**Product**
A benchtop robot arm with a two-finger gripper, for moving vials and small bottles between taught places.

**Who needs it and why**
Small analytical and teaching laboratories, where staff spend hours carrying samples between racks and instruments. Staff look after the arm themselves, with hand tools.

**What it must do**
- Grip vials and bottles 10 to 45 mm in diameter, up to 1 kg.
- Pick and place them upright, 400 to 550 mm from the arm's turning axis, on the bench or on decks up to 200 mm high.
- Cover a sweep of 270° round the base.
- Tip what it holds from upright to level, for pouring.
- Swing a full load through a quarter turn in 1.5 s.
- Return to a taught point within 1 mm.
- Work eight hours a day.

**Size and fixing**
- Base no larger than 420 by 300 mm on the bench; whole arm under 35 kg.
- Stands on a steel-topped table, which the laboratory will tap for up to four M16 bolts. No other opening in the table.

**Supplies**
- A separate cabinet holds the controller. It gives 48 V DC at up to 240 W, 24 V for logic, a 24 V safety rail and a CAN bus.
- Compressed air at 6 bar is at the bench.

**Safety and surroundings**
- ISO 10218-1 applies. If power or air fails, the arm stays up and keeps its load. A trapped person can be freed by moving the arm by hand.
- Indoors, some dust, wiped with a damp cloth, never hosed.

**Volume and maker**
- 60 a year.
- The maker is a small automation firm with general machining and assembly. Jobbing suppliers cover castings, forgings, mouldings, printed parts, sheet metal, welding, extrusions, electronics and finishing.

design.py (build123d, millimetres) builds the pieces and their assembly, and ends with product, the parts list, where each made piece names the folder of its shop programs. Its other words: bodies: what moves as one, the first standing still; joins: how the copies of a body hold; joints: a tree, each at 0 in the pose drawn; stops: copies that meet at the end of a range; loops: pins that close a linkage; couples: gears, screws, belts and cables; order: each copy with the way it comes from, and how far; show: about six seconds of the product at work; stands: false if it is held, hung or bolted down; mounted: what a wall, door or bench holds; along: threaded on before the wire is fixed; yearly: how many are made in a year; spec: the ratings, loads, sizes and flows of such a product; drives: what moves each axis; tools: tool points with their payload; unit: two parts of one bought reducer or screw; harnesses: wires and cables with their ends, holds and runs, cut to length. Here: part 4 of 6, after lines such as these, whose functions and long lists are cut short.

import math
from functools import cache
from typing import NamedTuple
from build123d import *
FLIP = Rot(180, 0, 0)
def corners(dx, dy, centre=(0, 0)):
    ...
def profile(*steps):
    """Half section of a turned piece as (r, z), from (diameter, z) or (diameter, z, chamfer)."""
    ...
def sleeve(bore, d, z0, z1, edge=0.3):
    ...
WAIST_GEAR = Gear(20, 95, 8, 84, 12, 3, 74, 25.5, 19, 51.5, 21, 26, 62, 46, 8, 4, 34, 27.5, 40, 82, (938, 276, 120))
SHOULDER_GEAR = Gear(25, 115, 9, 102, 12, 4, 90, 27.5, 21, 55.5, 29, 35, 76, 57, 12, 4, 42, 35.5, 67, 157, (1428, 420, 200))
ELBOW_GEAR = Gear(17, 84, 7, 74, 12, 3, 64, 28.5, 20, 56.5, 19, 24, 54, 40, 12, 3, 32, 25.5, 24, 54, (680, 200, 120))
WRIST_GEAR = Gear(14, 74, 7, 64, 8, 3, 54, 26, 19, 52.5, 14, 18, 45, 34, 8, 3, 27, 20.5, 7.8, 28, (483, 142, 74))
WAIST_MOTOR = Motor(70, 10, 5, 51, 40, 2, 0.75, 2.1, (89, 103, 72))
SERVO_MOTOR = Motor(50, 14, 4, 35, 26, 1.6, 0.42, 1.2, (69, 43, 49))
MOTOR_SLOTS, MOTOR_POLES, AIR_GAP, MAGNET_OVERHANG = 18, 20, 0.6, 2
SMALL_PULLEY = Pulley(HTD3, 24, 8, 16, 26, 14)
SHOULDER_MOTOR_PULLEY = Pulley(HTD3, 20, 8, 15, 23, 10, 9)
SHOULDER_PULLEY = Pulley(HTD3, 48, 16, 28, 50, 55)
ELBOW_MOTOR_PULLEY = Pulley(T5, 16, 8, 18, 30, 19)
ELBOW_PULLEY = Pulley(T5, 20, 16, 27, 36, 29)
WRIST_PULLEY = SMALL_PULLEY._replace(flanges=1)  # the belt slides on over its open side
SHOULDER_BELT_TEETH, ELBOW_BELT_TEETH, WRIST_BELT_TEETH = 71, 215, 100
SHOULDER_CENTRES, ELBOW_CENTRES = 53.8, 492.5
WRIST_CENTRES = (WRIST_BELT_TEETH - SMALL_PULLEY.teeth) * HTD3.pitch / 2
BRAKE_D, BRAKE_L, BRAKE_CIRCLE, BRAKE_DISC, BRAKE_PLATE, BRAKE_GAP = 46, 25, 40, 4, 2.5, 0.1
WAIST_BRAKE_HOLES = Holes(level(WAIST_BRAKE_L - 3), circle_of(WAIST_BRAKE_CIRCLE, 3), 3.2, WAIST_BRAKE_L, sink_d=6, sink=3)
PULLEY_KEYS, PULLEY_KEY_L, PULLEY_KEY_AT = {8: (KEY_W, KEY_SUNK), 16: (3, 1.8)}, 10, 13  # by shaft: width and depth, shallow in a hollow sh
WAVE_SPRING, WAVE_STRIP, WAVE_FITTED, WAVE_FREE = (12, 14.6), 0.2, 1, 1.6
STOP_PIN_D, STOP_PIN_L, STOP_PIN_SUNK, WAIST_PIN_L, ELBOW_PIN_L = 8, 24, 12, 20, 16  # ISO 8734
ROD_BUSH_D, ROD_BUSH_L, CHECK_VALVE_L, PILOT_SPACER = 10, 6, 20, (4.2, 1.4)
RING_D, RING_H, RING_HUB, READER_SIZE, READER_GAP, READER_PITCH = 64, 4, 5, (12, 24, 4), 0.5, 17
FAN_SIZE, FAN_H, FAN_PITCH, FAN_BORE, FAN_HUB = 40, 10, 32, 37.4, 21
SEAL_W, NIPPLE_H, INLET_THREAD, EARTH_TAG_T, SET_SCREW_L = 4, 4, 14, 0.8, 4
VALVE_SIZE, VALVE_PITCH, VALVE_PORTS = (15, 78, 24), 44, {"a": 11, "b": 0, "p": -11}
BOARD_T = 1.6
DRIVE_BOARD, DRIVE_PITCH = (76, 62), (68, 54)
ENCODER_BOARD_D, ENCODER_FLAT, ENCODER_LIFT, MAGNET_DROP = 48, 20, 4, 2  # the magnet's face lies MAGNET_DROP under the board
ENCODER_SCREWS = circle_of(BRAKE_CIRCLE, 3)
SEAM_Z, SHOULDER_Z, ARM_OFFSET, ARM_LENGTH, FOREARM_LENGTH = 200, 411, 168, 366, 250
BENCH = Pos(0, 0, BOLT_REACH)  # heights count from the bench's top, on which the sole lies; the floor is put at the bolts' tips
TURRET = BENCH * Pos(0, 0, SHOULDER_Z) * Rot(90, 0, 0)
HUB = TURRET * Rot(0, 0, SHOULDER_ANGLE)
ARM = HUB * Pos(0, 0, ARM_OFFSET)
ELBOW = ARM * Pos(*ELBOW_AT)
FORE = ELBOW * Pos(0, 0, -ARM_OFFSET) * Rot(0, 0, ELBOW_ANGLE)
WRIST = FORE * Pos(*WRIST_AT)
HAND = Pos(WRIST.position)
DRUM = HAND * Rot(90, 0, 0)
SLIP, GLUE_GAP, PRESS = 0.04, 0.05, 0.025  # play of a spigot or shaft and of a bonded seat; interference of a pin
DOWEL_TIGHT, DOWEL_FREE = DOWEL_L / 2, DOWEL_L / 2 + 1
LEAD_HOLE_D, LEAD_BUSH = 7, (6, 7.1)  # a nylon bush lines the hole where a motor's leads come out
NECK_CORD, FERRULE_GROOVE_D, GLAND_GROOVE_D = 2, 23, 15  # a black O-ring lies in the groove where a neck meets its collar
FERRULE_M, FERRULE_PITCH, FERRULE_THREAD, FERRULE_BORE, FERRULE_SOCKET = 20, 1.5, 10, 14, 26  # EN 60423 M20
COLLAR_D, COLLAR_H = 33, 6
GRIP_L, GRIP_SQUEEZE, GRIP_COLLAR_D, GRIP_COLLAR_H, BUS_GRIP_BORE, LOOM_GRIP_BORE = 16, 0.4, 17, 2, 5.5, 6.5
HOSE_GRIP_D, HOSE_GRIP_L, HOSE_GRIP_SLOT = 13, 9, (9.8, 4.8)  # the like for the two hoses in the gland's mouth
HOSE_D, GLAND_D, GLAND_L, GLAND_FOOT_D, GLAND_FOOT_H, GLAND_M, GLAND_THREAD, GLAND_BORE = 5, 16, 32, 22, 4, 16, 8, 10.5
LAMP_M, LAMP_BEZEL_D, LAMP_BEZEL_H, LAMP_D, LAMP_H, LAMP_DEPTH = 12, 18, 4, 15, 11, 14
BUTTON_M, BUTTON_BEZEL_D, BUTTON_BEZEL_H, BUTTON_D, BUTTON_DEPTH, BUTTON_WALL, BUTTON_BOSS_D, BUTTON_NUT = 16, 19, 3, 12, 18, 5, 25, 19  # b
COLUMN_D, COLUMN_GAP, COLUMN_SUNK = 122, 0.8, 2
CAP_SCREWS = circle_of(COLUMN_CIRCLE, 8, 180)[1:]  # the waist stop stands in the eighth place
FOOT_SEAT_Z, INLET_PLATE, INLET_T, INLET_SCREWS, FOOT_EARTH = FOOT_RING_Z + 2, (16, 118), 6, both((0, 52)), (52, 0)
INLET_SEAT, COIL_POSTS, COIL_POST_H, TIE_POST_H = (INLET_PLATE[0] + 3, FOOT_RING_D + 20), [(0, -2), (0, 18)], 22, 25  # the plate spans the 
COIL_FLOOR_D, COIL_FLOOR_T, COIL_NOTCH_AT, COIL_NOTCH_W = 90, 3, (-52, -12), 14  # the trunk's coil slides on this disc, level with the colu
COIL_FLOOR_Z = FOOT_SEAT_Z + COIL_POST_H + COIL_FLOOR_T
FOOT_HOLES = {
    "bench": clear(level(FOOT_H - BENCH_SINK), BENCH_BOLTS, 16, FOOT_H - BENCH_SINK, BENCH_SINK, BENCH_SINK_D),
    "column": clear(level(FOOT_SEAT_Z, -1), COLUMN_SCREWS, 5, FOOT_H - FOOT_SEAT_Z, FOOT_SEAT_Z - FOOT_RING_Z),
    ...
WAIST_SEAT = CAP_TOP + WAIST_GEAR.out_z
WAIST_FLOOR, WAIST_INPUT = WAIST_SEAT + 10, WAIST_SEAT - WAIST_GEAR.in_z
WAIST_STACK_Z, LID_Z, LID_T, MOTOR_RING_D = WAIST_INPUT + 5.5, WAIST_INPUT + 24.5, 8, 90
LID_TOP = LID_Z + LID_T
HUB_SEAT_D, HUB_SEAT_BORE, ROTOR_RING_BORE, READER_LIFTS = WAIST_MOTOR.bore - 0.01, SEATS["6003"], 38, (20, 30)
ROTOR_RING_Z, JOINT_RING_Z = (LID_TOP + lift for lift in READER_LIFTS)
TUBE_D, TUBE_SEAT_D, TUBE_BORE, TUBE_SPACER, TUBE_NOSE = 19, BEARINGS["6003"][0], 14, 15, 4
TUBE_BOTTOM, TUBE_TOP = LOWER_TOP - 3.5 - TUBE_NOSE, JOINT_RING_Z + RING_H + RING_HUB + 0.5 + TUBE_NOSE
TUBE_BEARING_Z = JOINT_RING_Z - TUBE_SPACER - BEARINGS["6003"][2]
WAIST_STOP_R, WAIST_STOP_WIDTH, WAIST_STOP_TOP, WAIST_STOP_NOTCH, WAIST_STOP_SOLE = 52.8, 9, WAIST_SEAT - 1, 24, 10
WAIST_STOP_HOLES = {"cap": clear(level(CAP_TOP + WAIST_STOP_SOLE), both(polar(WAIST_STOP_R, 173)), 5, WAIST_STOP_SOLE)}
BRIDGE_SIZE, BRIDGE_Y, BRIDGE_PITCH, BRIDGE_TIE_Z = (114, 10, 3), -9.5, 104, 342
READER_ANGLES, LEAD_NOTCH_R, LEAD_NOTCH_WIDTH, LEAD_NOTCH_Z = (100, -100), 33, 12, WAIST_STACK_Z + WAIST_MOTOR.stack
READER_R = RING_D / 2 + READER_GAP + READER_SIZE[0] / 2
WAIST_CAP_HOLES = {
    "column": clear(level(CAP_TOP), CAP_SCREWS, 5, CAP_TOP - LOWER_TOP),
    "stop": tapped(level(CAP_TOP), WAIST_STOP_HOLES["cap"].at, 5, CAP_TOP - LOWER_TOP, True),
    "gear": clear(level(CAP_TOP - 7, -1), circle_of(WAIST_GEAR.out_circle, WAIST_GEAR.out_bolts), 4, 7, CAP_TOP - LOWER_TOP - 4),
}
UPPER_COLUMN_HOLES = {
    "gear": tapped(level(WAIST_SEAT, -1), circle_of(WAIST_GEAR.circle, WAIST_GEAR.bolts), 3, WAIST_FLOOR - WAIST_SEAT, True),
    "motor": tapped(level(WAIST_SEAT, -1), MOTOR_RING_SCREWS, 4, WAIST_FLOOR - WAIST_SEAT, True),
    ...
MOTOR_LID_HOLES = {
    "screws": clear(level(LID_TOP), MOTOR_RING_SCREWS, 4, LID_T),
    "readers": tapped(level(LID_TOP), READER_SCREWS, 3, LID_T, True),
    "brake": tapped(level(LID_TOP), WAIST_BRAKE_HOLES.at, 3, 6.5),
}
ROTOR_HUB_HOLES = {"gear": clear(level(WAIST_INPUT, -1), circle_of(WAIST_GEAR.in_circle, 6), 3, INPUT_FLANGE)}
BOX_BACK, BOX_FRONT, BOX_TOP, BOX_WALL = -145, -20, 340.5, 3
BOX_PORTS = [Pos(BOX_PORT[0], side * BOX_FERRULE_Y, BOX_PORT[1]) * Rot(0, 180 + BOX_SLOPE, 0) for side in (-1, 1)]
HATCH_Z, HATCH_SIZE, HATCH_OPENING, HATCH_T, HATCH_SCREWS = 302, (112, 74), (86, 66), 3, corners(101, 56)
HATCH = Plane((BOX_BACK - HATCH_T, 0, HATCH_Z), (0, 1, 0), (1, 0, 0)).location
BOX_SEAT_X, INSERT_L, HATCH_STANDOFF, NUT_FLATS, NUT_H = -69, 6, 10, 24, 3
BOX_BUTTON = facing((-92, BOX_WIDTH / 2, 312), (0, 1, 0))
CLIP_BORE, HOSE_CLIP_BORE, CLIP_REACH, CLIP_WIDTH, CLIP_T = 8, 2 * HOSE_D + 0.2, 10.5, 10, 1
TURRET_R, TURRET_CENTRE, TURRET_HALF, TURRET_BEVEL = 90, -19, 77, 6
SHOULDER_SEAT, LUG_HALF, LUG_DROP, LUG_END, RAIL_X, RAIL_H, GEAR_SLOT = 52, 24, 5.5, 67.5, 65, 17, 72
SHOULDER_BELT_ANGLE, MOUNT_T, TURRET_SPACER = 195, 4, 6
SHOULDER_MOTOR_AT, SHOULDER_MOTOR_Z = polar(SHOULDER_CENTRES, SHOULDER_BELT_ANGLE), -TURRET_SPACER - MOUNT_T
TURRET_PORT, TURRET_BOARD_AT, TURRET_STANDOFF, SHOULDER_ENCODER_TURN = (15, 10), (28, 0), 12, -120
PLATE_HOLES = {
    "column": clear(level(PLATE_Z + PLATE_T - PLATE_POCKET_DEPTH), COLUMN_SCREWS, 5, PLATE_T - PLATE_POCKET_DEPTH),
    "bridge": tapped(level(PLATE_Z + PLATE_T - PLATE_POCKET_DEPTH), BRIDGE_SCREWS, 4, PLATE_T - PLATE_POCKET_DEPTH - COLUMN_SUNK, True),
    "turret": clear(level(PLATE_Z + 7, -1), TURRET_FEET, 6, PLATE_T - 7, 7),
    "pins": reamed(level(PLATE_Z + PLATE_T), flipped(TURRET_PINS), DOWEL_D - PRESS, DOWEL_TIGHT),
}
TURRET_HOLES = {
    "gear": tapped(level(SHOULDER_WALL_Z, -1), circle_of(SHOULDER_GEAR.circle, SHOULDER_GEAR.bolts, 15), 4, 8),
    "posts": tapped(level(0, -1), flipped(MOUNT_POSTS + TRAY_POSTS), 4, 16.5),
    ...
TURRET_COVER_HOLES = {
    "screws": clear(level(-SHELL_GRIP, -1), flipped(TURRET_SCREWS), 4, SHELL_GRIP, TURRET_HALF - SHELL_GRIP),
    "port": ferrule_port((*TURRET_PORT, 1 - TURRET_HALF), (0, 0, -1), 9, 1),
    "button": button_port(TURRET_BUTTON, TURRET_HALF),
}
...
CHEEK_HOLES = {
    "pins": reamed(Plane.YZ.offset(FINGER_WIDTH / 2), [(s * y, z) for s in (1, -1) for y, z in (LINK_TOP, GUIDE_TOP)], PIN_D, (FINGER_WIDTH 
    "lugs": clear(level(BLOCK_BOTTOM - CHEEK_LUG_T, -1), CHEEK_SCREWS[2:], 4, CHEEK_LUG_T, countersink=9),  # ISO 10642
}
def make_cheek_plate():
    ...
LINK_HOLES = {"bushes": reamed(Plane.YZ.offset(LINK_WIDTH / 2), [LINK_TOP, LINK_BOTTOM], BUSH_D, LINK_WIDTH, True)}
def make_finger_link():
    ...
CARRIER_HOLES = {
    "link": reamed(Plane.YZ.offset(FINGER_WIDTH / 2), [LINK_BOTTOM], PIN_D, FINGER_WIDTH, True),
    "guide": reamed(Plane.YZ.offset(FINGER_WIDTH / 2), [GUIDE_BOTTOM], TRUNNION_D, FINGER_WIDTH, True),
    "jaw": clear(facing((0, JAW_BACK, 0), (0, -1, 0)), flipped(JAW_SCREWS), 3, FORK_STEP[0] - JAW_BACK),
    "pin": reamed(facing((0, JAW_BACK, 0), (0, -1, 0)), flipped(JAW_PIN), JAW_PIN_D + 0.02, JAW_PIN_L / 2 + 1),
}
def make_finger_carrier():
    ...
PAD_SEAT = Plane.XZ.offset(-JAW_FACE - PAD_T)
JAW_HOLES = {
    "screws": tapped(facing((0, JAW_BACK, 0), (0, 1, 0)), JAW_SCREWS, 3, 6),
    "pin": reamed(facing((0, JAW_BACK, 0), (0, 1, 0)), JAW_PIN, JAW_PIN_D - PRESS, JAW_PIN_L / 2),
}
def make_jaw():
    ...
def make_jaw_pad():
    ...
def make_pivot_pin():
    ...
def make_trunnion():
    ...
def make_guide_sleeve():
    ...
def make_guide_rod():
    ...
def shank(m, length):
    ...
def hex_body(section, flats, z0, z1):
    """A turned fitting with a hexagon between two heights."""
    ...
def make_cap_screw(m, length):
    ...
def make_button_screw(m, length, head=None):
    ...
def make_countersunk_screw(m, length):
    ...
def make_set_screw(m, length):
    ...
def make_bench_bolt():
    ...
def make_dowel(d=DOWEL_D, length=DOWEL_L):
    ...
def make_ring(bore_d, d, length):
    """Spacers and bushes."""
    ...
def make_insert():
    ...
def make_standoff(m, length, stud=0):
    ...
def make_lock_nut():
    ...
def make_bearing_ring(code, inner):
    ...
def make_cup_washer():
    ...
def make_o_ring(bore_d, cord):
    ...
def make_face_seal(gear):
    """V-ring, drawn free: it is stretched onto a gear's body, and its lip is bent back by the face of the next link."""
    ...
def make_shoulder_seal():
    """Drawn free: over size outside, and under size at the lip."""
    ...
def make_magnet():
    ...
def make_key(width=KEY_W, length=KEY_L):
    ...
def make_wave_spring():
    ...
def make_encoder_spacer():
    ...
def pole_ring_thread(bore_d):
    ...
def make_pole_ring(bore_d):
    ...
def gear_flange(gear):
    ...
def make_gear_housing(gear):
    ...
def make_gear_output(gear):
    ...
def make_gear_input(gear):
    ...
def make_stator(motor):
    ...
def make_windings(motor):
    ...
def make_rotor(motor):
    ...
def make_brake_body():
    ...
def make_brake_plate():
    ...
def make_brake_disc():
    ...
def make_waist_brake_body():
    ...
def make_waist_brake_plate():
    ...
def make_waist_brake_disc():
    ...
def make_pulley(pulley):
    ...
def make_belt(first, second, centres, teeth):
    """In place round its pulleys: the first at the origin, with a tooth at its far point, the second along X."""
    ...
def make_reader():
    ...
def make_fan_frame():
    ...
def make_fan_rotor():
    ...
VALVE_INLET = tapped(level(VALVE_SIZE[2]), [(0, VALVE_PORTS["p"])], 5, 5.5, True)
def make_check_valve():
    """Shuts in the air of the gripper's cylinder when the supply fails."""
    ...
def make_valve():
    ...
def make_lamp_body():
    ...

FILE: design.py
def make_lamp_lens():
    return lathe_piece(profile((0, LAMP_BEZEL_H), (LAMP_D, LAMP_BEZEL_H), (LAMP_D - 3, LAMP_BEZEL_H + LAMP_H, 1), (0, LAMP_BEZEL_H + LAMP_H)))


@cache
def make_cable_clip(bore_d=CLIP_BORE):
    r = bore_d / 2 + CLIP_T
    with BuildPart() as clip:
        with BuildSketch(Plane.XZ):
            Rectangle(CLIP_REACH + 5, 2 * CLIP_T, align=Align.MIN)
            with Locations((0, r)):
                Circle(r)
                Circle(bore_d / 2, mode=Mode.SUBTRACT)
        extrude(amount=CLIP_WIDTH / 2, both=True)
        bore((CLIP_REACH, 0), 4.4, 0, 2 * CLIP_T)
    return clip.part


@cache
def make_grip(bore_d):
    """Drawn free; its collar bears on z = 0."""
    d = FERRULE_BORE + GRIP_SQUEEZE
    return lathe_piece(profile((bore_d, -GRIP_COLLAR_H, 1.5), (GRIP_COLLAR_D, -GRIP_COLLAR_H, 0.5), (GRIP_COLLAR_D, 0), (d, 0), (d, GRIP_L, 1), (bore_d, GRIP_L, 1.5)))


def make_hose_grip():
    with BuildPart() as grip:
        with BuildSketch():
            Circle((HOSE_GRIP_D + GRIP_SQUEEZE) / 2)
            SlotOverall(*HOSE_GRIP_SLOT, rotation=90, mode=Mode.SUBTRACT)
        extrude(amount=HOSE_GRIP_L)
    return grip.part


@cache
def make_buffer():
    return lathe_piece(profile(*shank(4, BUFFER_STUD), (BUFFER_D, 0), (BUFFER_D, BUFFER_L, 1), (0, BUFFER_L)))


@cache
def make_release_button():
    """Its face lies below the bezel, so that nothing presses it by chance."""
    return lathe_piece(profile(*shank(BUTTON_M, BUTTON_DEPTH), (BUTTON_BEZEL_D, 0), (BUTTON_BEZEL_D, BUTTON_BEZEL_H, 1), (BUTTON_D, BUTTON_BEZEL_H, 0.5),
                               (BUTTON_D, BUTTON_BEZEL_H - 1), (0, BUTTON_BEZEL_H - 1)))


def make_button_nut():
    return hex_body(sleeve(BUTTON_M, 1.14 * BUTTON_NUT, 0, NUT_H), BUTTON_NUT, 0, NUT_H)


def make_supply_socket():
    return hex_body(profile(*shank(20, INLET_THREAD), (26, 0, 0.3), (26, 3, 0.3), (17, 3), (17, 16, 0.6), (13, 16, 0.4), (13, 6), (0, 6)), 23, 0, 3)


def make_air_inlet():
    return hex_body(profile((3, -INLET_THREAD), *shank(12, INLET_THREAD)[1:], (16, 0, 0.3), (16, 4, 0.3), (10, 4), (10, 9, 0.5), (4, 9, 0.4), (4, 0), (3, 0)), 14, 0, 4)


@cache
def make_hose_nipple():
    return hex_body(profile((2, -4), *shank(5, 4)[1:], (8, 0, 0.3), (8, NIPPLE_H, 0.3), (2, NIPPLE_H)), 7, 0, NIPPLE_H)


# ---------------------------------------------------------------- places
def on(frames, places):
    """Each of the places in each of the frames."""
    return [frame * place for frame in (frames if isinstance(frames, list) else [frames]) for place in places]


def spots(points, z=0, turn=Location()):
    return [Pos(x, y, z) * turn for x, y in points]


WAIST_UNIT, SHOULDER_UNIT = BENCH * Pos(0, 0, WAIST_SEAT) * FLIP, TURRET * Pos(0, 0, SHOULDER_SEAT) * Rot(0, 0, 15)
ELBOW_UNIT, WRIST_UNIT = ELBOW * Pos(0, 0, -ELBOW_SEAT) * FLIP, WRIST * Pos(0, 0, WRIST_SEAT) * FLIP
# A belt with an odd count of teeth leaves its second pulley half a tooth on.
SHOULDER_INPUT = SHOULDER_UNIT * Rot(0, 0, 180 / SHOULDER_PULLEY.teeth)
ELBOW_INPUT = ELBOW_UNIT * Rot(0, 0, 180 / ELBOW_PULLEY.teeth)
INPUTS = [unit * Pos(0, 0, gear.in_z) * FLIP for unit, gear in ((SHOULDER_INPUT, SHOULDER_GEAR), (ELBOW_INPUT, ELBOW_GEAR), (WRIST_UNIT, WRIST_GEAR))]
SERVOS = [TURRET * Pos(*SHOULDER_MOTOR_AT, SHOULDER_MOTOR_Z) * Rot(0, 0, SHOULDER_BELT_ANGLE + 45) * FLIP,
          ARM * Pos(*ELBOW_MOTOR_AT, ELBOW_MOTOR_Z) * FLIP, FORE * Pos(*WRIST_MOTOR_AT, WRIST_MOTOR_Z) * FLIP]
MOTOR_PULLEYS = on(SERVOS, [Pos(0, 0, -PULLEY_GAP) * FLIP])
INPUT_PULLEYS = [INPUTS[0] * Pos(0, 0, SHOULDER_PULLEY_Z) * FLIP, INPUTS[1] * Pos(0, 0, ELBOW_PULLEY_Z), INPUTS[2] * Pos(0, 0, WRIST_PULLEY_Z)]
PULLEYS = list(zip(MOTOR_PULLEYS + INPUT_PULLEYS, (SHOULDER_MOTOR_PULLEY, ELBOW_MOTOR_PULLEY, SMALL_PULLEY, SHOULDER_PULLEY, ELBOW_PULLEY, WRIST_PULLEY)))
PULLEY_SCREWS = [place * Pos(pulley.bore / 2 - FLAT_DEPTH + SET_SCREW_L, 0, pulley.form.hub / 2) * Rot(0, 90, 0) for place, pulley in PULLEYS]
KEY_PLACES = [place * pulley_key_seat(pulley.bore, PULLEY_KEY_AT).location for place, pulley in PULLEYS]
POLE_RINGS = [(BENCH * Pos(0, 0, ROTOR_RING_Z), ROTOR_RING_BORE), (BENCH * Pos(0, 0, JOINT_RING_Z), TUBE_SEAT_D)]
TRAY, ELBOW_PLATE = TURRET * Pos(0, 0, SHOULDER_MOTOR_Z), ARM * Pos(0, 0, ELBOW_MOTOR_Z)
FAN = ELBOW_PLATE * Pos(*FAN_AT, MOUNT_T)
JOINT_ENCODER_SEATS = [TRAY * Rot(0, 0, SHOULDER_ENCODER_TURN) * FLIP, ELBOW * Pos(0, 0, ELBOW_ENCODER_Z) * Rot(0, 0, ELBOW_ENCODER_TURN),
                       WRIST * Pos(0, 0, -WRIST_ENCODER_Z) * FLIP]
ENCODER_SEATS = on(SERVOS, [Pos(0, 0, BRAKE_Z + BRAKE_L)]) + JOINT_ENCODER_SEATS
ENCODERS = on(ENCODER_SEATS, [Pos(0, 0, ENCODER_LIFT + BOARD_T) * FLIP])
DRIVES = [BENCH * HATCH * Pos(0, 0, HATCH_T + HATCH_STANDOFF), TRAY * Pos(*TURRET_BOARD_AT, -TURRET_STANDOFF) * FLIP,
          ARM * Pos(*ARM_BOARD_AT, ARM_BOARD_Z) * Rot(0, 0, 90), FORE * Pos(*FORE_BOARD_AT, FORE_BOARD_Z) * FLIP]
READERS = [BENCH * Rot(0, 0, angle) * Pos(READER_R, 0, LID_TOP + lift) for angle, lift in zip(READER_ANGLES, READER_LIFTS)]
COLLARS = [frame * holes["port"].seats()[0] for frame, holes in ((ARM, ARM_OUTER_HOLES), (ARM, ARM_INNER_HOLES), (FORE, FORE_FAR_HOLES))]
FERRULES = [*on(BENCH, BOX_PORTS), TURRET * TURRET_COVER_HOLES["port"].seats()[0], *on(COLLARS, [Pos(0, 0, COLLAR_H)])]
CLIPS = on(ARM, spots(ARM_CLIPS, ARM_CLIP_Z, Pos(0, CLIP_REACH) * Rot(0, 0, -90)))
HOSE_CLIP = HAND * BLOCK_HOLES["clip"].seats()[0] * Pos(0, CLIP_REACH) * Rot(0, 0, -90)
INLETS, INTAKE = BENCH * Pos(0, 0, FOOT_SEAT_Z - INLET_T), ARM * Pos(0, 0, -TAIL_FACE) * FLIP
SOCKET, AIR_INLET = (BENCH * FOOT_HOLES[name].seats()[0] for name in ("socket", "air"))
GRIPS = on(FERRULES[:3] + COLLARS, [Pos(0, 0, -FERRULE_THREAD)])
BUTTONS = [BENCH * BOX_BUTTON.location, *[frame * holes["button"].seats()[0] for frame, holes in ((TURRET, TURRET_COVER_HOLES), (ARM, ARM_INNER_HOLES), (FORE, FORE_FAR_HOLES))]]
ELBOW_STOP = ELBOW_UNIT * Rot(0, 0, -ELBOW_STOP_TURN)
LAMP, HOSE_GLAND = (FORE * FORE_FAR_HOLES[name].seats()[0] for name in ("lamp", "gland"))
VALVE = FORE * Pos(*VALVE_AT, VALVE_Z) * FLIP
NIPPLES = on(HAND, BLOCK_HOLES["ports"].seats())
FINGERS, ACROSS = [HAND, HAND * Rot(0, 0, 180)], Plane.YZ.location
GUIDES = on(FINGERS, [Pos(0, *GUIDE_TOP) * Rot(GUIDE_ANGLE, 0, 0)])
PIVOTS = on(FINGERS, on(ACROSS, spots([LINK_TOP, GUIDE_TOP, LINK_BOTTOM])))
TRUNNIONS = on(GUIDES, [Pos(0, 0, -GUIDE_LENGTH) * ACROSS])

if __name__ == "__main__":
    servo_housing, end_shield, servo_shaft = make_servo_housing(), make_servo_end_shield(), make_servo_shaft()
    drive_board, encoder_board, reader = make_drive_board(), make_encoder_board(), make_reader()
    ferrule, flanged_ferrule, wrist_cover, grille_bar = make_ferrule(), make_flanged_ferrule(), make_wrist_cover(), make_grille_bar()
    cheek, link, carrier, jaw, jaw_pad = make_cheek_plate(), make_finger_link(), make_finger_carrier(), make_jaw(), make_jaw_pad()
    pivot_pin, trunnion, guide_sleeve, guide_rod = make_pivot_pin(), make_trunnion(), make_guide_sleeve(), make_guide_rod()
    tube_bush, post_spacer, tray_dowel, magnet_holder = make_tube_bush(), make_post_spacer(), make_tray_dowel(), make_magnet_holder()
    assembly = Compound(children=[
        BENCH * make_foot(),  # Foot-1
        *[BENCH * p * make_bench_bolt() for p in FOOT_HOLES["bench"].seats()],  # Bench bolt
        INLETS * make_inlet_plate(),  # Inlet plate-1
        *[BENCH * p * make_cap_screw(4, 12) for p in FOOT_HOLES["inlets"].seats(INLET_T)],  # Inlet screw

        *[INLETS * p * make_standoff(4, COIL_POST_H, 6) for p in spots(COIL_POSTS, INLET_T)],  # Coil post
        BENCH * Pos(0, 0, COIL_FLOOR_Z - COIL_FLOOR_T) * make_coil_floor(),  # Coil floor-1
        BENCH * Pos(*COIL_POSTS[0], COIL_FLOOR_Z) * make_standoff(4, TIE_POST_H, 8),  # Tie post-1
        BENCH * Pos(*COIL_POSTS[1], COIL_FLOOR_Z) * make_button_screw(4, 8),  # Floor screw-1
        SOCKET * make_supply_socket(),  # Supply socket-1
        AIR_INLET * make_air_inlet(),  # Air inlet-1
        BENCH * Pos(*FOOT_EARTH, FOOT_SEAT_Z - EARTH_TAG_T) * FLIP * make_button_screw(4, 6),  # Earth screw-1
        *[p * make_cable_clip() for p in CLIPS],  # Cable clip
        HOSE_CLIP * make_cable_clip(HOSE_CLIP_BORE),  # Hose clip-1
        *[p * Pos(CLIP_REACH, 0, 2 * CLIP_T) * make_button_screw(4, 8) for p in [*CLIPS, HOSE_CLIP]],  # Clip screw
        BENCH * make_lower_column(),  # Lower column-1
        *[BENCH * p * make_cap_screw(5, 20) for p in FOOT_HOLES["column"].seats()],  # Foot screw
        BENCH * make_waist_cap(),  # Waist cap-1
        *[BENCH * p * make_cap_screw(5, 16) for p in WAIST_CAP_HOLES["column"].seats()],  # Waist cap screw
        BENCH * make_cable_tube(),  # Cable tube-1
        *[BENCH * p * tube_bush for p in (Pos(0, 0, TUBE_BOTTOM) * FLIP, Pos(0, 0, TUBE_TOP))],  # Tube bush
        BENCH * make_waist_stop(),  # Waist stop-1
        *[BENCH * p * make_cap_screw(5, 16) for p in WAIST_STOP_HOLES["cap"].seats()],  # Waist stop screw

        BENCH * make_upper_column(),  # Upper column-1
        BENCH * Pos(WAIST_STOP_R, 0, WAIST_FLOOR + 1) * FLIP * make_dowel(STOP_PIN_D, WAIST_PIN_L),  # Waist stop pin-1
        WAIST_UNIT * make_gear_housing(WAIST_GEAR),  # Waist gear housing-1
        WAIST_UNIT * make_gear_output(WAIST_GEAR),  # Waist gear output-1
        WAIST_UNIT * make_gear_input(WAIST_GEAR),  # Waist gear input-1
        WAIST_UNIT * make_face_seal(WAIST_GEAR),  # Waist seal-1
        *[WAIST_UNIT * p * make_cap_screw(3, 16) for p in gear_flange(WAIST_GEAR).seats()],  # Waist gear screw
        *[BENCH * p * make_cap_screw(4, 12) for p in WAIST_CAP_HOLES["gear"].seats()],  # Waist output screw
        BENCH * make_waist_rotor_hub(),  # Waist rotor hub-1
        *[BENCH * p * make_cap_screw(3, 8) for p in ROTOR_HUB_HOLES["gear"].from_behind().seats()],  # Waist input screw
        BENCH * Pos(0, 0, WAIST_STACK_Z) * make_rotor(WAIST_MOTOR),  # Waist rotor-1
        BENCH * Pos(0, 0, WAIST_STACK_Z + WAIST_MOTOR.stack + MAGNET_OVERHANG) * make_ring(WAIST_MOTOR.bore + 0.1, 43, 4.5),  # Hub spacer-1
        BENCH * Pos(0, 0, WAIST_STACK_Z) * make_stator(WAIST_MOTOR),  # Waist stator-1
        BENCH * Pos(0, 0, WAIST_STACK_Z) * make_windings(WAIST_MOTOR),  # Waist windings-1
        BENCH * make_waist_motor_housing(),  # Waist motor housing-1
        BENCH * make_waist_motor_lid(),  # Waist motor lid-1
        *[BENCH * p * make_cap_screw(4, 60) for p in MOTOR_LID_HOLES["screws"].seats()],  # Waist motor screw
        BENCH * Pos(0, 0, LID_Z - 2) * make_bearing_ring("6808", False),  # Hub bearing outer ring-1
        BENCH * Pos(0, 0, LID_Z - 2) * make_bearing_ring("6808", True),  # Hub bearing inner ring-1
        BENCH * Pos(0, 0, TUBE_BEARING_Z) * make_bearing_ring("6003", False),  # Tube bearing outer ring-1
        BENCH * Pos(0, 0, TUBE_BEARING_Z) * make_bearing_ring("6003", True),  # Tube bearing inner ring-1
        BENCH * Pos(0, 0, JOINT_RING_Z - TUBE_SPACER) * make_ring(TUBE_SEAT_D + 0.1, 21, TUBE_SPACER),  # Tube spacer-1
        BENCH * Pos(0, 0, LID_TOP) * make_waist_brake_body(),  # Waist brake body-1
        BENCH * Pos(0, 0, LID_TOP) * make_waist_brake_plate(),  # Waist brake plate-1
        BENCH * Pos(0, 0, LID_TOP) * make_waist_brake_disc(),  # Waist brake disc-1
        *[BENCH * p * make_cap_screw(3, 20) for p in WAIST_BRAKE_HOLES.seats(LID_TOP)],  # Waist brake screw
        POLE_RINGS[0][0] * make_pole_ring(ROTOR_RING_BORE),  # Rotor encoder ring-1
        POLE_RINGS[1][0] * make_pole_ring(TUBE_SEAT_D),  # Waist encoder ring-1
        *[p * pole_ring_thread(d).seats(SET_SCREW_L - RING_HUB)[0] * make_set_screw(3, SET_SCREW_L) for p, d in POLE_RINGS],  # Ring screw
        *[p * reader for p in READERS],  # Encoder reader
        *[BENCH * p * make_standoff(3, READER_LIFTS[0], 6) for p in MOTOR_LID_HOLES["readers"].seats()[:2]],  # Reader standoff
        *[BENCH * p * make_cap_screw(3, 8) for p in MOTOR_LID_HOLES["readers"].seats(READER_LIFTS[0] + RING_H)[:2]],  # Lower reader screw
        *[BENCH * p * make_standoff(3, READER_LIFTS[1], 6) for p in MOTOR_LID_HOLES["readers"].seats()[2:]],  # Reader spacer
        *[BENCH * p * make_cap_screw(3, 8) for p in MOTOR_LID_HOLES["readers"].seats(READER_LIFTS[1] + RING_H)[2:]],  # Upper reader screw

        BENCH * make_rear_box(),  # Rear box-1
        *[BENCH * p * make_cap_screw(5, 16) for p in UPPER_COLUMN_HOLES["box"].seats(-BOX_SEAT_X - COLUMN_D / 2)],  # Box screw
        *[p * make_insert() for p in on(BENCH * HATCH, spots(HATCH_SCREWS, HATCH_T, FLIP))],  # Box insert
        BENCH * HATCH * make_hatch(),  # Hatch-1
        *[BENCH * HATCH * p * make_button_screw(4, 8) for p in spots(HATCH_SCREWS, 0, FLIP)],  # Hatch screw
        *[BENCH * HATCH * p * make_standoff(3, HATCH_STANDOFF) for p in spots(corners(*DRIVE_PITCH), HATCH_T)],  # Hatch standoff
        *[BENCH * HATCH * p * make_button_screw(3, 8) for p in spots(corners(*DRIVE_PITCH), 0, FLIP)],  # Standoff screw
        *[p * drive_board for p in DRIVES],  # Drive board
        *[p * make_cap_screw(3, 6) for p in on(DRIVES, spots(corners(*DRIVE_PITCH), BOARD_T))],  # Board screw
        *[p * ferrule for p in FERRULES[:3]],  # Ferrule
        *[p * flanged_ferrule for p in FERRULES[3:]],  # Flanged ferrule
        *[p * Pos(0, 0, NECK_CORD / 2) * make_o_ring(FERRULE_GROOVE_D, NECK_CORD) for p in FERRULES[3:]],  # Ferrule O-ring
        *[BENCH * p * Pos(0, 0, -BOX_WALL) * FLIP * make_lock_nut() for p in BOX_PORTS],  # Ferrule nut
        *[p * make_grip(BUS_GRIP_BORE) for p in GRIPS[1:3]],  # Bus grip
        *[p * make_grip(LOOM_GRIP_BORE) for p in GRIPS[:1] + GRIPS[3:]],  # Loom grip
        *[p * make_release_button() for p in BUTTONS],  # Release button
        BUTTONS[0] * Pos(0, 0, -BOX_WALL) * FLIP * make_button_nut(),  # Button nut-1

        BENCH * make_turret_plate(),  # Turret plate-1
        *[BENCH * p * make_cap_screw(5, 16) for p in PLATE_HOLES["column"].seats()],  # Plate screw
        *[BENCH * p * make_dowel() for p in PLATE_HOLES["pins"].seats(-DOWEL_TIGHT)],  # Turret dowel
        BENCH * make_cable_bridge(),  # Cable bridge-1
        *[BENCH * p * make_button_screw(4, 8) for p in PLATE_HOLES["bridge"].seats(BRIDGE_SIZE[2])],  # Bridge screw
        TURRET * make_turret(),  # Turret-1
        *[BENCH * p * make_cap_screw(6, 20) for p in PLATE_HOLES["turret"].seats()],  # Turret screw
        TURRET * make_turret_cover(),  # Turret cover-1
        *[TURRET * p * make_cap_screw(4, 40) for p in TURRET_COVER_HOLES["screws"].seats()],  # Turret cover screw
        SHOULDER_UNIT * make_gear_housing(SHOULDER_GEAR),  # Shoulder gear housing-1
        HUB * Pos(0, 0, SHOULDER_SEAT) * make_gear_output(SHOULDER_GEAR),  # Shoulder gear output-1
        SHOULDER_INPUT * make_gear_input(SHOULDER_GEAR),  # Shoulder gear input-1
        TURRET * Pos(0, 0, TURRET_HALF - SEAL_W) * make_shoulder_seal(),  # Shoulder seal-1
        *[SHOULDER_UNIT * p * make_cap_screw(4, 16) for p in gear_flange(SHOULDER_GEAR).from_behind().seats()],  # Shoulder gear screw
        HUB * make_shoulder_hub(),  # Shoulder hub-1
        *[HUB * p * make_cap_screw(4, 12) for p in HUB_HOLES["gear"].seats()],  # Shoulder output screw
        HUB * HUB_HOLES["stop"].seats(-STOP_PIN_SUNK)[0] * make_dowel(STOP_PIN_D, STOP_PIN_L),  # Shoulder stop pin-1
        HUB * Pos(0, 0, SHOULDER_ROD_Z) * FLIP * make_shoulder_sense_rod(),  # Shoulder sense rod-1
        *[p * Pos(0, 0, shaft.end) * FLIP * make_ring(SENSE_ROD_D, ROD_BUSH_D + 2 * PRESS, ROD_BUSH_L) for p, shaft in zip(INPUTS, (SHOULDER_SHAFT, ELBOW_SHAFT))],  # Rod bush
        INPUTS[0] * make_shoulder_input_shaft(),  # Shoulder input shaft-1
        *[INPUTS[0] * p * make_cap_screw(3, 8) for p in SHOULDER_SHAFT.holes.from_behind().seats()],  # Shoulder input screw
        INPUT_PULLEYS[0] * make_pulley(SHOULDER_PULLEY),  # Shoulder pulley-1
        MOTOR_PULLEYS[0] * Rot(0, 0, 135) * make_belt(SHOULDER_MOTOR_PULLEY, SHOULDER_PULLEY, SHOULDER_CENTRES, SHOULDER_BELT_TEETH),  # Shoulder belt-1
        MOTOR_PULLEYS[0] * make_pulley(SHOULDER_MOTOR_PULLEY),  # Shoulder motor pulley-1
        *[SERVOS[0] * p * make_cap_screw(4, 10) for p in spots(SERVO_SCREWS, -MOUNT_T, FLIP)],  # Shoulder motor screw
        TRAY * make_shoulder_motor_plate(),  # Shoulder motor plate-1
        TRAY * make_board_tray(),  # Board tray-1
        *[TURRET * p * post_spacer for p in TURRET_HOLES["spacers"].seats()[:4]],  # Post spacer
        *[TURRET * p * tray_dowel for p in TURRET_HOLES["spacers"].seats()[4:]],  # Tray dowel
        *[TURRET * p * make_cap_screw(4, 25) for p in TURRET_HOLES["posts"].seats(-SHOULDER_MOTOR_Z)],  # Post screw
        *[TRAY * p * make_standoff(3, TURRET_STANDOFF, 6) for p in spots(corners(*DRIVE_PITCH, TURRET_BOARD_AT), 0, FLIP)],  # Tray standoff

        *[p * servo_housing for p in SERVOS],  # Servo housing
        *[p * FLIP * make_ring(*LEAD_BUSH, 6) for p in on(SERVOS, SERVO_CAN_HOLES["leads"].seats(0.2))],  # Servo lead bush
        *[p * Pos(0, 0, CAN_STACK_Z) * make_stator(SERVO_MOTOR) for p in SERVOS],  # Servo stator
        *[p * Pos(0, 0, CAN_STACK_Z) * make_windings(SERVO_MOTOR) for p in SERVOS],  # Servo windings
        *[p * Pos(0, 0, CAN_STACK_Z) * make_rotor(SERVO_MOTOR) for p in SERVOS],  # Servo rotor
        *[p * servo_shaft for p in SERVOS],  # Servo shaft
        *[p * Pos(0, 0, 1) * make_bearing_ring("698", False) for p in SERVOS],  # Front bearing outer ring
        *[p * Pos(0, 0, 1) * make_bearing_ring("698", True) for p in SERVOS],  # Front bearing inner ring
        *[p * Pos(0, 0, REAR_BEARING_Z) * make_bearing_ring("696", False) for p in SERVOS],  # Rear bearing outer ring
        *[p * Pos(0, 0, REAR_BEARING_Z) * make_bearing_ring("696", True) for p in SERVOS],  # Rear bearing inner ring
        *[p * Pos(0, 0, SHIELD_LIP - WAVE_FITTED) * make_wave_spring() for p in SERVOS],  # Wave spring
        *[p * end_shield for p in SERVOS],  # Servo end shield
        *[p * make_cap_screw(3, 10) for p in on(SERVOS, SERVO_SHIELD_HOLES["can"].seats())],  # Shield screw
        *[p * KEY_SEAT.location * make_key() for p in SERVOS],  # Brake key
        *[p * Pos(0, 0, BRAKE_Z) * make_brake_disc() for p in SERVOS],  # Brake disc
        *[p * Pos(0, 0, BRAKE_Z) * make_brake_plate() for p in SERVOS],  # Brake plate
        *[p * Pos(0, 0, BRAKE_Z) * make_brake_body() for p in SERVOS],  # Brake body
        *[p * make_button_screw(3, 30) for p in on(SERVOS, SERVO_SHIELD_HOLES["brake"].seats(BRAKE_L))],  # Brake screw
        *[p * Pos(0, 0, SHAFT_TAIL) * magnet_holder for p in SERVOS],  # Magnet holder
        *[p * encoder_board for p in ENCODERS],  # Encoder board
        *[p * Pos(0, 0, BOARD_T + MAGNET_DROP) * make_magnet() for p in ENCODERS],  # Encoder magnet
        *[p * make_encoder_spacer() for p in on(ENCODER_SEATS, spots(ENCODER_SCREWS))],  # Encoder spacer
        *[p * make_button_screw(3, 10) for p in on(ENCODERS, spots(ENCODER_SCREWS, 0, FLIP))],  # Encoder screw

        ARM * make_arm_inner_shell(),  # Arm inner shell-1
        *[ARM * p * make_cap_screw(6, 20) for p in ARM_INNER_HOLES["hub"].seats()],  # Hub screw
        *[HUB * p * make_dowel() for p in HUB_HOLES["pin"].seats(-DOWEL_TIGHT)],  # Hub dowel
        ARM * make_arm_outer_shell(),  # Arm outer shell-1
        *[ARM * ARM_INNER_HOLES[name].seats(-DOWEL_TIGHT)[0] * make_dowel() for name in ("pin", "drum pin")],  # Arm dowel
        *[ARM * p * make_cap_screw(4, 40) for p in ARM_INNER_HOLES["screws"].seats()],  # Arm screw
        *[ARM * p * make_cup_washer() for p in ARM_OUTER_HOLES["panel"].seats()],  # Cup washer
        *[ARM * p * make_button_screw(6, 70) for p in ARM_OUTER_HOLES["panel"].seats(CUP_FLOOR)],  # Panel screw
        ARM * Pos(0, 0, PANEL_FACE - BADGE_SUNK) * make_shoulder_cap(),  # Shoulder cap-1
        INTAKE * Pos(*ELBOW_MOTOR_AT) * make_filter_mat(),  # Filter mat-1
        INTAKE * make_filter_cover(),  # Filter cover-1
        *[INTAKE * p * make_button_screw(4, 12) for p in FILTER_COVER_HOLES.seats()],  # Filter screw
        *[ARM * p * make_dowel(STOP_PIN_D, ELBOW_PIN_L) for p in ARM_INNER_HOLES["stop pins"].seats(-ELBOW_WALL)],  # Elbow stop pin
        ELBOW_STOP * make_elbow_stop(),  # Elbow stop-1
        *[ELBOW_STOP * p * make_cap_screw(5, 30) for p in ELBOW_STOP_HOLES["ends"].seats()],  # Stop end screw
        *[ELBOW_STOP * p * make_cap_screw(5, 16) for p in ELBOW_STOP_HOLES["sole"].seats()],  # Stop sole screw
        *[ELBOW_STOP * p * make_buffer() for p in BUFFER_SEATS],  # Elbow buffer
        *[ARM * p * make_standoff(4, ELBOW_MOTOR_Z, 8) for p in spots(ELBOW_POSTS)],  # Motor standoff
        ELBOW_PLATE * make_elbow_motor_plate(),  # Elbow motor plate-1
        *[ELBOW_PLATE * p * make_cap_screw(4, 10) for p in spots(ELBOW_POSTS, MOUNT_T)],  # Motor plate screw
        FAN * make_fan_frame(),  # Fan frame-1
        FAN * make_fan_rotor(),  # Fan rotor-1
        ARM * make_fan_duct(),  # Fan duct-1
        *[ARM * p * grille_bar for p in GRILLE_BARS],  # Grille bar
        *[ARM * p * make_cap_screw(3, 25) for p in DUCT_HOLES.seats()],  # Duct screw
        *[ELBOW_PLATE * p * make_cap_screw(3, 14) for p in FAN_HOLES["fan"].seats(FAN_H)],  # Fan screw
        *[SERVOS[1] * p * make_cap_screw(4, 10) for p in spots(SERVO_SCREWS, -MOUNT_T, FLIP)],  # Elbow motor screw
        MOTOR_PULLEYS[1] * make_pulley(ELBOW_MOTOR_PULLEY),  # Elbow motor pulley-1

        MOTOR_PULLEYS[1] * make_belt(ELBOW_MOTOR_PULLEY, ELBOW_PULLEY, ELBOW_CENTRES, ELBOW_BELT_TEETH),  # Elbow belt-1
        INPUT_PULLEYS[1] * make_pulley(ELBOW_PULLEY),  # Elbow pulley-1
        INPUTS[1] * make_elbow_input_shaft(),  # Elbow input shaft-1
        *[INPUTS[1] * p * make_cap_screw(3, 8) for p in ELBOW_SHAFT.holes.from_behind().seats()],  # Elbow input screw
        ELBOW * Pos(0, 0, ELBOW_BEARING_Z) * make_bearing_ring("6802", False),  # Elbow bearing outer ring-1
        ELBOW * Pos(0, 0, ELBOW_BEARING_Z) * make_bearing_ring("6802", True),  # Elbow bearing inner ring-1
        ELBOW * Rot(0, 0, ELBOW_ENCODER_TURN) * make_elbow_bearing_carrier(),  # Elbow bearing carrier-1
        *[ARM * p * make_button_screw(4, 12) for p in ARM_OUTER_HOLES["carrier"].seats(ELBOW_ENCODER_Z - STEADY_SEAT)],  # Carrier screw
        ARM * make_elbow_cover(),  # Elbow cover-1
        *[ARM * p * make_button_screw(5, 25) for p in spots(ELBOW_COVER.screws, ELBOW_COVER.top - COVER_SINK)],  # Elbow cover screw
        ELBOW_UNIT * make_gear_housing(ELBOW_GEAR),  # Elbow gear housing-1
        FORE * Pos(0, 0, ARM_OFFSET - ELBOW_SEAT) * FLIP * make_gear_output(ELBOW_GEAR),  # Elbow gear output-1
        ELBOW_INPUT * make_gear_input(ELBOW_GEAR),  # Elbow gear input-1
        ELBOW_UNIT * make_face_seal(ELBOW_GEAR),  # Elbow seal-1
        *[ELBOW_UNIT * p * make_cap_screw(3, 14) for p in gear_flange(ELBOW_GEAR).seats()],  # Elbow gear screw
        ELBOW * FLIP * make_elbow_ring(),  # Elbow ring-1

        FORE * make_forearm_near_shell(),  # Forearm near shell-1
        *[FORE * p * make_cap_screw(3, 10) for p in FORE_NEAR_HOLES["gear"].seats()],  # Elbow output screw
        FORE * Pos(0, 0, ELBOW_ROD_Z) * make_elbow_sense_rod(),  # Elbow sense rod-1
        FORE * make_forearm_far_shell(),  # Forearm far shell-1
        *[FORE * p * make_dowel() for p in FORE_NEAR_HOLES["pins"].seats(-DOWEL_TIGHT)],  # Forearm dowel
        *[FORE * p * make_cap_screw(4, 40) for p in FORE_FAR_HOLES["screws"].seats()],  # Forearm screw
        *[p * wrist_cover for p in (FORE, FORE * FLIP)],  # Wrist cover
        *[p * make_button_screw(5, 25) for p in on([FORE, FORE * FLIP], spots(WRIST_COVER.screws, WRIST_COVER.top - COVER_SINK))],  # Wrist cover screw
        VALVE * make_valve(),  # Gripper valve-1
        VALVE * VALVE_INLET.seats()[0] * make_check_valve(),  # Check valve-1
        *[FORE * p * make_cap_screw(3, 30) for p in FORE_NEAR_HOLES["valve"].seats(VALVE_SIZE[2])],  # Valve screw
        LAMP * make_lamp_body(),  # Lamp-1
        LAMP * make_lamp_lens(),  # Lamp lens-1
        HOSE_GLAND * make_hose_gland(),  # Hose gland-1
        HOSE_GLAND * Pos(0, 0, GLAND_FOOT_H + NECK_CORD / 2) * make_o_ring(GLAND_GROOVE_D, NECK_CORD),  # Gland O-ring-1
        HOSE_GLAND * Pos(0, 0, GLAND_L - HOSE_GRIP_L) * make_hose_grip(),  # Hose grip-1
        *[SERVOS[2] * p * make_cap_screw(4, 12) for p in spots(SERVO_SCREWS, WRIST_MOTOR_Z - FORE_FACE, FLIP)],  # Wrist motor screw
        MOTOR_PULLEYS[2] * make_pulley(SMALL_PULLEY),  # Wrist motor pulley-1
        MOTOR_PULLEYS[2] * make_belt(SMALL_PULLEY, SMALL_PULLEY, WRIST_CENTRES, WRIST_BELT_TEETH),  # Wrist belt-1
        INPUT_PULLEYS[2] * make_pulley(WRIST_PULLEY),  # Wrist pulley-1
        *[p * make_set_screw(4, SET_SCREW_L) for p in PULLEY_SCREWS],  # Pulley screw
        *[KEY_PLACES[k] * make_key(PULLEY_KEYS[8][0], PULLEY_KEY_L) for k in (0, 1, 2, 5)],  # Pulley key
        *[KEY_PLACES[k] * make_key(PULLEY_KEYS[16][0], PULLEY_KEY_L) for k in (3, 4)],  # Input key
        INPUTS[2] * make_wrist_input_shaft(),  # Wrist input shaft-1
        *[INPUTS[2] * p * make_cap_screw(3, 8) for p in WRIST_SHAFT.holes.from_behind().seats()],  # Wrist input screw
        WRIST * make_wrist_gear_carrier(),  # Wrist gear carrier-1
        WRIST * FLIP * make_wrist_bearing_carrier(),  # Wrist bearing carrier-1
        *[FORE * p * make_cap_screw(5, 25) for p in FORE_NEAR_HOLES["disc"].seats() + FORE_FAR_HOLES["disc"].seats()],  # Disc screw
        WRIST_UNIT * make_gear_housing(WRIST_GEAR),  # Wrist gear housing-1
        DRUM * Pos(0, 0, WRIST_SEAT) * FLIP * make_gear_output(WRIST_GEAR),  # Wrist gear output-1
        WRIST_UNIT * make_gear_input(WRIST_GEAR),  # Wrist gear input-1
        WRIST_UNIT * make_face_seal(WRIST_GEAR),  # Wrist seal-1
        *[WRIST_UNIT * p * make_cap_screw(3, 12) for p in gear_flange(WRIST_GEAR).seats()],  # Wrist gear screw
        DRUM * make_wrist_drum(),  # Wrist drum-1
        DRUM * make_wrist_axle(),  # Wrist axle-1
        *[DRUM * p * make_cap_screw(3, 12) for p in WRIST_AXLE_HOLES["gear"].seats()],  # Wrist output screw
        WRIST * Pos(0, 0, -CARRIER_SEAT) * make_bearing_ring("6804", False),  # Wrist bearing outer ring-1
        WRIST * Pos(0, 0, -CARRIER_SEAT) * make_bearing_ring("6804", True),  # Wrist bearing inner ring-1

        HAND * make_stem(),  # Stem-1
        *[HAND * p * make_cap_screw(4, 35) for p in STEM_HOLES["drum"].seats()],  # Stem screw
        *[HAND * STEM_HOLES[name].seats(-JAW_PIN_L / 2)[0] * make_dowel(JAW_PIN_D, JAW_PIN_L) for name in ("drum pin", "block pin")],  # Stem dowel
        HAND * make_gripper_block(),  # Gripper block-1
        *[HAND * p * make_cap_screw(5, 25) for p in BLOCK_HOLES["lock"].seats()],  # Block screw
        *[HAND * p * make_set_screw(6, 6) for p in BLOCK_HOLES["riser"].seats(-0.5)],  # Riser plug
        *[HAND * p * make_set_screw(3, 4) for p in BLOCK_HOLES["cross passage"].seats(-0.5)],  # Passage plug
        *[p * make_hose_nipple() for p in NIPPLES],  # Hose nipple
        HAND * make_piston(),  # Piston-1
        HAND * make_piston_rod(),  # Piston rod-1
        HAND * make_rod_gland(),  # Rod gland-1
        *[HAND * Pos(0, 0, z) * make_o_ring(21, 2) for z in (PISTON_RING_Z, GLAND_RING_Z)],  # Cylinder O-ring
        HAND * Pos(0, 0, ROD_RING_Z) * make_o_ring(7.5, 1.5),  # Rod O-ring-1
        *[p * cheek for p in FINGERS],  # Cheek plate
        *[p * make_countersunk_screw(4, 12) for p in on(FINGERS, CHEEK_HOLES["lugs"].seats())],  # Cheek screw
        *[p * link for p in FINGERS],  # Finger link
        *[p * make_ring(PIN_D, BUSH_D + 2 * PRESS, BUSH_L) for p in on(FINGERS, LINK_HOLES["bushes"].seats(-BUSH_L) + LINK_HOLES["bushes"].seats(-LINK_WIDTH))],  # Link bush
        *[p * guide_sleeve for p in GUIDES],  # Guide sleeve
        *[p * guide_rod for p in GUIDES],  # Guide rod
        *[p * trunnion for p in TRUNNIONS],  # Trunnion
        *[p * make_button_screw(4, 6, PIVOT_HEAD) for p in on(TRUNNIONS, TRUNNION_HOLES[1].seats() + TRUNNION_HOLES[-1].seats())],  # Trunnion screw
        *[p * pivot_pin for p in PIVOTS],  # Pivot pin
        *[p * make_button_screw(4, 6, PIVOT_HEAD) for p in on(PIVOTS, PIN_HOLES[1].seats() + PIN_HOLES[-1].seats())],  # Pivot screw
        *[p * carrier for p in FINGERS],  # Finger carrier
        *[p * jaw for p in FINGERS],  # Jaw
        *[p * PAD_SEAT.location * jaw_pad for p in FINGERS],  # Jaw pad
        *[p * make_cap_screw(3, 16) for p in on(FINGERS, CARRIER_HOLES["jaw"].from_behind().seats())],  # Jaw screw
        *[p * make_dowel(JAW_PIN_D, JAW_PIN_L) for p in on(FINGERS, JAW_HOLES["pin"].seats(-JAW_PIN_L / 2))],  # Jaw dowel
    ])


# ---------------------------------------------------------------- order of assembly
ABOVE, BELOW, NEAR, BEYOND, FRONT, BACK = [0, 0, 1], [0, 0, -1], [0, -1, 0], [0, 1, 0], [1, 0, 0], [-1, 0, 0]
BODIES = {"base": []}


def point(frame, x=0, y=0, z=0):
    return [round(c, 3) for c in (frame * Pos(x, y, z)).position]


def heading(frame, x=0, y=0, z=1):
    return [round(c, 6) for c in (frame * Pos(x, y, z)).position - frame.position]


def copies(name, count=1, batch=0):
    return [f"{name}-{batch * count + k + 1}" for k in range(count)]


FERRULE_NAMES = copies("Ferrule", 3) + copies("Flanged ferrule", 3)
GRIP_NAMES = ["Loom grip-1", *copies("Bus grip", 2), *copies("Loom grip", 4)[1:]]


def put(way, travel=60, **bodies):
    """One step; its copies stand under the names of the bodies that they move with."""
    step = {"put": [], "from": way, "travel": travel}
    for body, names in bodies.items():
        names = [names] if isinstance(names, str) else names
        BODIES.setdefault(body.replace("_", " "), []).extend(names)
        step["put"] += names
    return step


def unit(name, way, travel, *steps):
    """Steps that are done aside, and the step that brings their result in."""
    return {"group": name, "steps": list(steps)}, {"put": [f"@{name}"], "from": way, "travel": travel}


def bearing(name, way, outer, inner, k=1, travel=60):
    return put(way, travel, **{outer: f"{name} bearing outer ring-{k}", inner: f"{name} bearing inner ring-{k}"})


def gear_unit(joint, way, housing, output, rotor):
    name = joint.capitalize()
    return put(way, 120, **{housing: f"{name} gear housing-1", output: f"{name} gear output-1", rotor: f"{name} gear input-1"})


KEY_NAMES = [*copies("Pulley key", 3), *copies("Input key", 2), "Pulley key-4"]


def pulley_steps(name, body, way, k):
    return (put(heading(KEY_PLACES[k - 1]), 10, **{body: KEY_NAMES[k - 1]}), put(way, **{body: f"{name}-1"}),
            put(heading(PULLEY_SCREWS[k - 1]), 10, **{body: f"Pulley screw-{k}"}))


def input_steps(joint, way, k):
    body, name = f"{joint} input", joint.capitalize()
    return [*unit(body, way, 60, put(way, **{body: f"{name} input shaft-1"}), put(way, **{body: f"Rod bush-{k}"})), put(way, **{body: copies(f"{name} input screw", 6)})]


def encoder_steps(k, body):
    way = heading(ENCODER_SEATS[k - 1])
    return [*unit(f"encoder {k}", way, 60, put(way, **{body: f"Encoder board-{k}"}), put(heading(ENCODERS[k - 1]), **{body: copies("Encoder spacer", 3, k - 1)})),
            put(way, **{body: copies("Encoder screw", 3, k - 1)})]


def servo_steps(k, joint, link):
    """Both bearings are pressed onto the shaft by their inner rings, and then slide into housing and shield."""
    rotor = f"{joint} rotor"
    return [
        put(BEYOND, **{link: f"Servo housing-{k}"}),
        put(heading(SERVOS[k - 1], -1, 0, 0), 20, **{link: f"Servo lead bush-{k}"}),
        put(BEYOND, **{link: [f"Servo stator-{k}", f"Servo windings-{k}"]}),
        *unit(rotor, BEYOND, 90, put(BEYOND, **{rotor: f"Servo shaft-{k}"}), put(BEYOND, 80, **{rotor: f"Servo rotor-{k}"}),
              bearing("Front", NEAR, link, rotor, k), bearing("Rear", BEYOND, link, rotor, k)),
        put(BEYOND, **{link: f"Wave spring-{k}"}),
        put(BEYOND, **{link: f"Servo end shield-{k}"}),
        put(BEYOND, **{link: copies("Shield screw", 3, k - 1)}),
        put(heading(SERVOS[k - 1], 1, 0, 0), 10, **{rotor: f"Brake key-{k}"}),
        put(BEYOND, **{link: [f"Brake body-{k}", f"Brake plate-{k}"], rotor: f"Brake disc-{k}"}),
        put(BEYOND, **{link: copies("Brake screw", 3, k - 1), rotor: f"Magnet holder-{k}"}),
        put(BEYOND, **{rotor: f"Encoder magnet-{k}"}),
        *encoder_steps(k, link),
        *pulley_steps(f"{joint.capitalize()} motor pulley", rotor, NEAR, k),
    ]


def ferrule_steps(k, body):
    way = heading(FERRULES[k - 1])
    return unit(f"ferrule {k}", way, 60, put(way, **{body: FERRULE_NAMES[k - 1]}), put(heading(GRIPS[k - 1], z=-1), 30, **{body: GRIP_NAMES[k - 1]}))


def button_step(k, body):
    return put(heading(BUTTONS[k - 1]), 30, **{body: f"Release button-{k}"})


def flanged_ferrule_steps(k, body):
    return [*ferrule_steps(k, body), put(heading(FERRULES[k - 1]), **{body: f"Ferrule O-ring-{k - 3}"})]


def pin_steps(pin, screw, k, body, frame):
    ends = copies(screw, 2, k - 1)
    return [put(heading(frame, way, 0, 0), 50, **{body: name}) for way, name in ((1, f"{pin}-{k}"), (1, ends[0]), (-1, ends[1]))]


def finger_steps(k, side):
    frame, link, guide, finger = FINGERS[k - 1], f"{side} link", f"{side} guide", f"{side} finger"
    out, down, bushes = heading(frame, 0, 1, 0), heading(GUIDES[k - 1], z=-1), copies("Link bush", 4, k - 1)
    return [
        *unit(link, out, 60, put(out, **{link: f"Finger link-{k}"}),
              put(heading(frame, 1, 0, 0), **{link: bushes[:2]}), put(heading(frame, -1, 0, 0), **{link: bushes[2:]})),
        *pin_steps("Pivot pin", "Pivot screw", 3 * k - 2, "hand", frame),
        *unit(finger, down, 90,
              put(out, **{finger: f"Jaw-{k}"}), put(heading(frame, 0, -1, 0), **{finger: f"Jaw pad-{k}"}),
              put(out, **{finger: f"Jaw dowel-{k}"}), put(out, **{finger: f"Finger carrier-{k}"}),
              put(out, **{finger: copies("Jaw screw", 2, k - 1)}), *pin_steps("Trunnion", "Trunnion screw", k, guide, frame),
              put(heading(GUIDES[k - 1]), **{guide: f"Guide rod-{k}"}), put(heading(GUIDES[k - 1]), **{guide: f"Guide sleeve-{k}"})),
        *pin_steps("Pivot pin", "Pivot screw", 3 * k - 1, "hand", frame),
        *pin_steps("Pivot pin", "Pivot screw", 3 * k, finger, frame),
    ]


# Every thread in metal is set with locking compound, which also seals the air plugs and nipples; it is no join here
# No belt is stretched over a flange: the shoulder's is hooked on while its servo is loose, the elbow's goes on with the elbow pulley lying in it,
# and the wrist's slides on over the open side of the wrist pulley. Each is then tensioned by its servo; they stand as wound
ORDER = [
    put(ABOVE, base="Foot-1"),
    *unit("column", ABOVE, 60,
          put(ABOVE, base="Lower column-1"),
          *unit("cap", ABOVE, 60, put(ABOVE, base="Waist cap-1"), put(ABOVE, base=["Cable tube-1", "Waist stop-1"]), put(BELOW, base="Tube bush-1"),
                put(ABOVE, base=copies("Waist stop screw", 2))),
          put(ABOVE, base=copies("Waist cap screw", len(CAP_SCREWS))),
          *unit("waist", ABOVE, 150,
                put(ABOVE, turret="Upper column-1"),
                put(BELOW, turret="Waist stop pin-1"),
                gear_unit("waist", BELOW, "turret", "base", "waist rotor"),
                put(BELOW, turret=copies("Waist gear screw", 12)),
                put(BELOW, turret="Waist seal-1")),
          put(BELOW, 190, base=copies("Waist output screw", 8))),
    put(BELOW, base=copies("Foot screw", 8)),
    *unit("waist rotor", ABOVE, 120, put(ABOVE, waist_rotor="Waist rotor hub-1"), put(ABOVE, 80, waist_rotor="Waist rotor-1"),
          put(ABOVE, 80, waist_rotor="Hub spacer-1")),
    put(ABOVE, 120, waist_rotor=copies("Waist input screw", 6)),
    *unit("waist stator", ABOVE, 130, put(ABOVE, turret="Waist motor housing-1"), put(ABOVE, turret=["Waist stator-1", "Waist windings-1"])),
    *unit("waist lid", ABOVE, 90, put(ABOVE, turret="Waist motor lid-1"), bearing("Hub", BELOW, "turret", "waist rotor")),
    put(ABOVE, 130, turret=copies("Waist motor screw", 4)),
    put(ABOVE, 80, turret=["Waist brake body-1", "Waist brake plate-1"], waist_rotor="Waist brake disc-1"),
    put(ABOVE, 80, turret=copies("Waist brake screw", 3) + copies("Reader standoff", 2) + copies("Reader spacer", 2)),
    bearing("Tube", ABOVE, "waist rotor", "base", travel=80),
    put(ABOVE, 80, waist_rotor="Rotor encoder ring-1", base="Tube spacer-1"),
    put(ABOVE, 80, base="Waist encoder ring-1"),
    put(BACK, 70, waist_rotor="Ring screw-1", base="Ring screw-2"),  # through the column's window
    put(ABOVE, 80, base="Tube bush-2", turret=copies("Encoder reader", 2)),
    put(ABOVE, 80, turret=copies("Lower reader screw", 2) + copies("Upper reader screw", 2)),
    put(ABOVE, turret="Turret plate-1"),
    put(ABOVE, turret=[*copies("Plate screw", 8), *copies("Turret dowel", 2), "Cable bridge-1"]),
    put(ABOVE, turret=copies("Bridge screw", 2)),
    put(BACK, base=["Supply socket-1", "Air inlet-1"]),
    *unit("inlets", BELOW, 90, put(BELOW, base="Inlet plate-1"), put(ABOVE, base=copies("Coil post", 2)), put(ABOVE, base="Coil floor-1"),
          put(ABOVE, base=["Tie post-1", "Floor screw-1"])),
    put(BELOW, base=[*copies("Inlet screw", 2), "Earth screw-1"]),
    *unit("turret", ABOVE, 60,
          put(ABOVE, turret="Turret-1"),
          put(BEYOND, turret=copies("Post spacer", 4) + copies("Tray dowel", 2)),
          gear_unit("shoulder", BEYOND, "turret", "upper arm", "shoulder input"),
          put(BEYOND, 90, turret=copies("Shoulder gear screw", 12)),
          put(NEAR, turret="Shoulder seal-1"),
          *unit("hub", NEAR, 110, put(NEAR, upper_arm="Shoulder hub-1"), put(BEYOND, upper_arm="Shoulder sense rod-1"),
                put(BEYOND, upper_arm="Encoder magnet-4"), put(NEAR, upper_arm="Hub dowel-1"),
                put(heading(HUB * HUB_HOLES["stop"].seats()[0]), upper_arm="Shoulder stop pin-1")),
          put(NEAR, upper_arm=copies("Shoulder output screw", 12)),
          *input_steps("shoulder", BEYOND, 1),
          *pulley_steps("Shoulder pulley", "shoulder input", BEYOND, 4)),
    put(BELOW, 40, turret=copies("Turret screw", 4)),
    *unit("shoulder servo", BEYOND, 60, *servo_steps(1, "shoulder", "turret"),
          put(NEAR, turret="Shoulder motor plate-1"), put(NEAR, turret=copies("Shoulder motor screw", 4))),
    put(BEYOND, turret="Shoulder belt-1") | {"in_place": "wound"},
    put(BEYOND, 100, turret=copies("Post screw", 3)),
    put(BEYOND, turret="Board tray-1"),
    put(BEYOND, 100, turret=copies("Post screw", 3, 1) + copies("Tray standoff", 4)),
    *encoder_steps(4, "turret"),
    put(BEYOND, 80, turret="Drive board-2"),
    put(BEYOND, 80, turret=copies("Board screw", 4, 1)),
    *unit("rear box", BACK, 90,
          put(BACK, turret="Rear box-1"), put(BACK, turret=copies("Box insert", 4)),
          *[put(BACK, turret=f"Ferrule nut-{k + 1}") | {"path": [heading(port, z=-20), [0, -port.position.Y, 55], [-80, 0, 0]]} for k, port in enumerate(BOX_PORTS)],
          *ferrule_steps(1, "turret"), *ferrule_steps(2, "turret"), button_step(1, "turret"),
          put(BACK, turret="Button nut-1") | {"path": [[0, -35, 0], [-80, 0, 0]]}),
    put(BACK, 100, turret=copies("Box screw", 2)),
    *unit("turret cover", BEYOND, 100, put(BEYOND, turret="Turret cover-1"), *ferrule_steps(3, "turret"), button_step(2, "turret")),
    put(BEYOND, 100, turret=copies("Turret cover screw", 4)),
    put(ABOVE, base=copies("Bench bolt", 4)),  # to the assembly table, before the arm can tip the foot
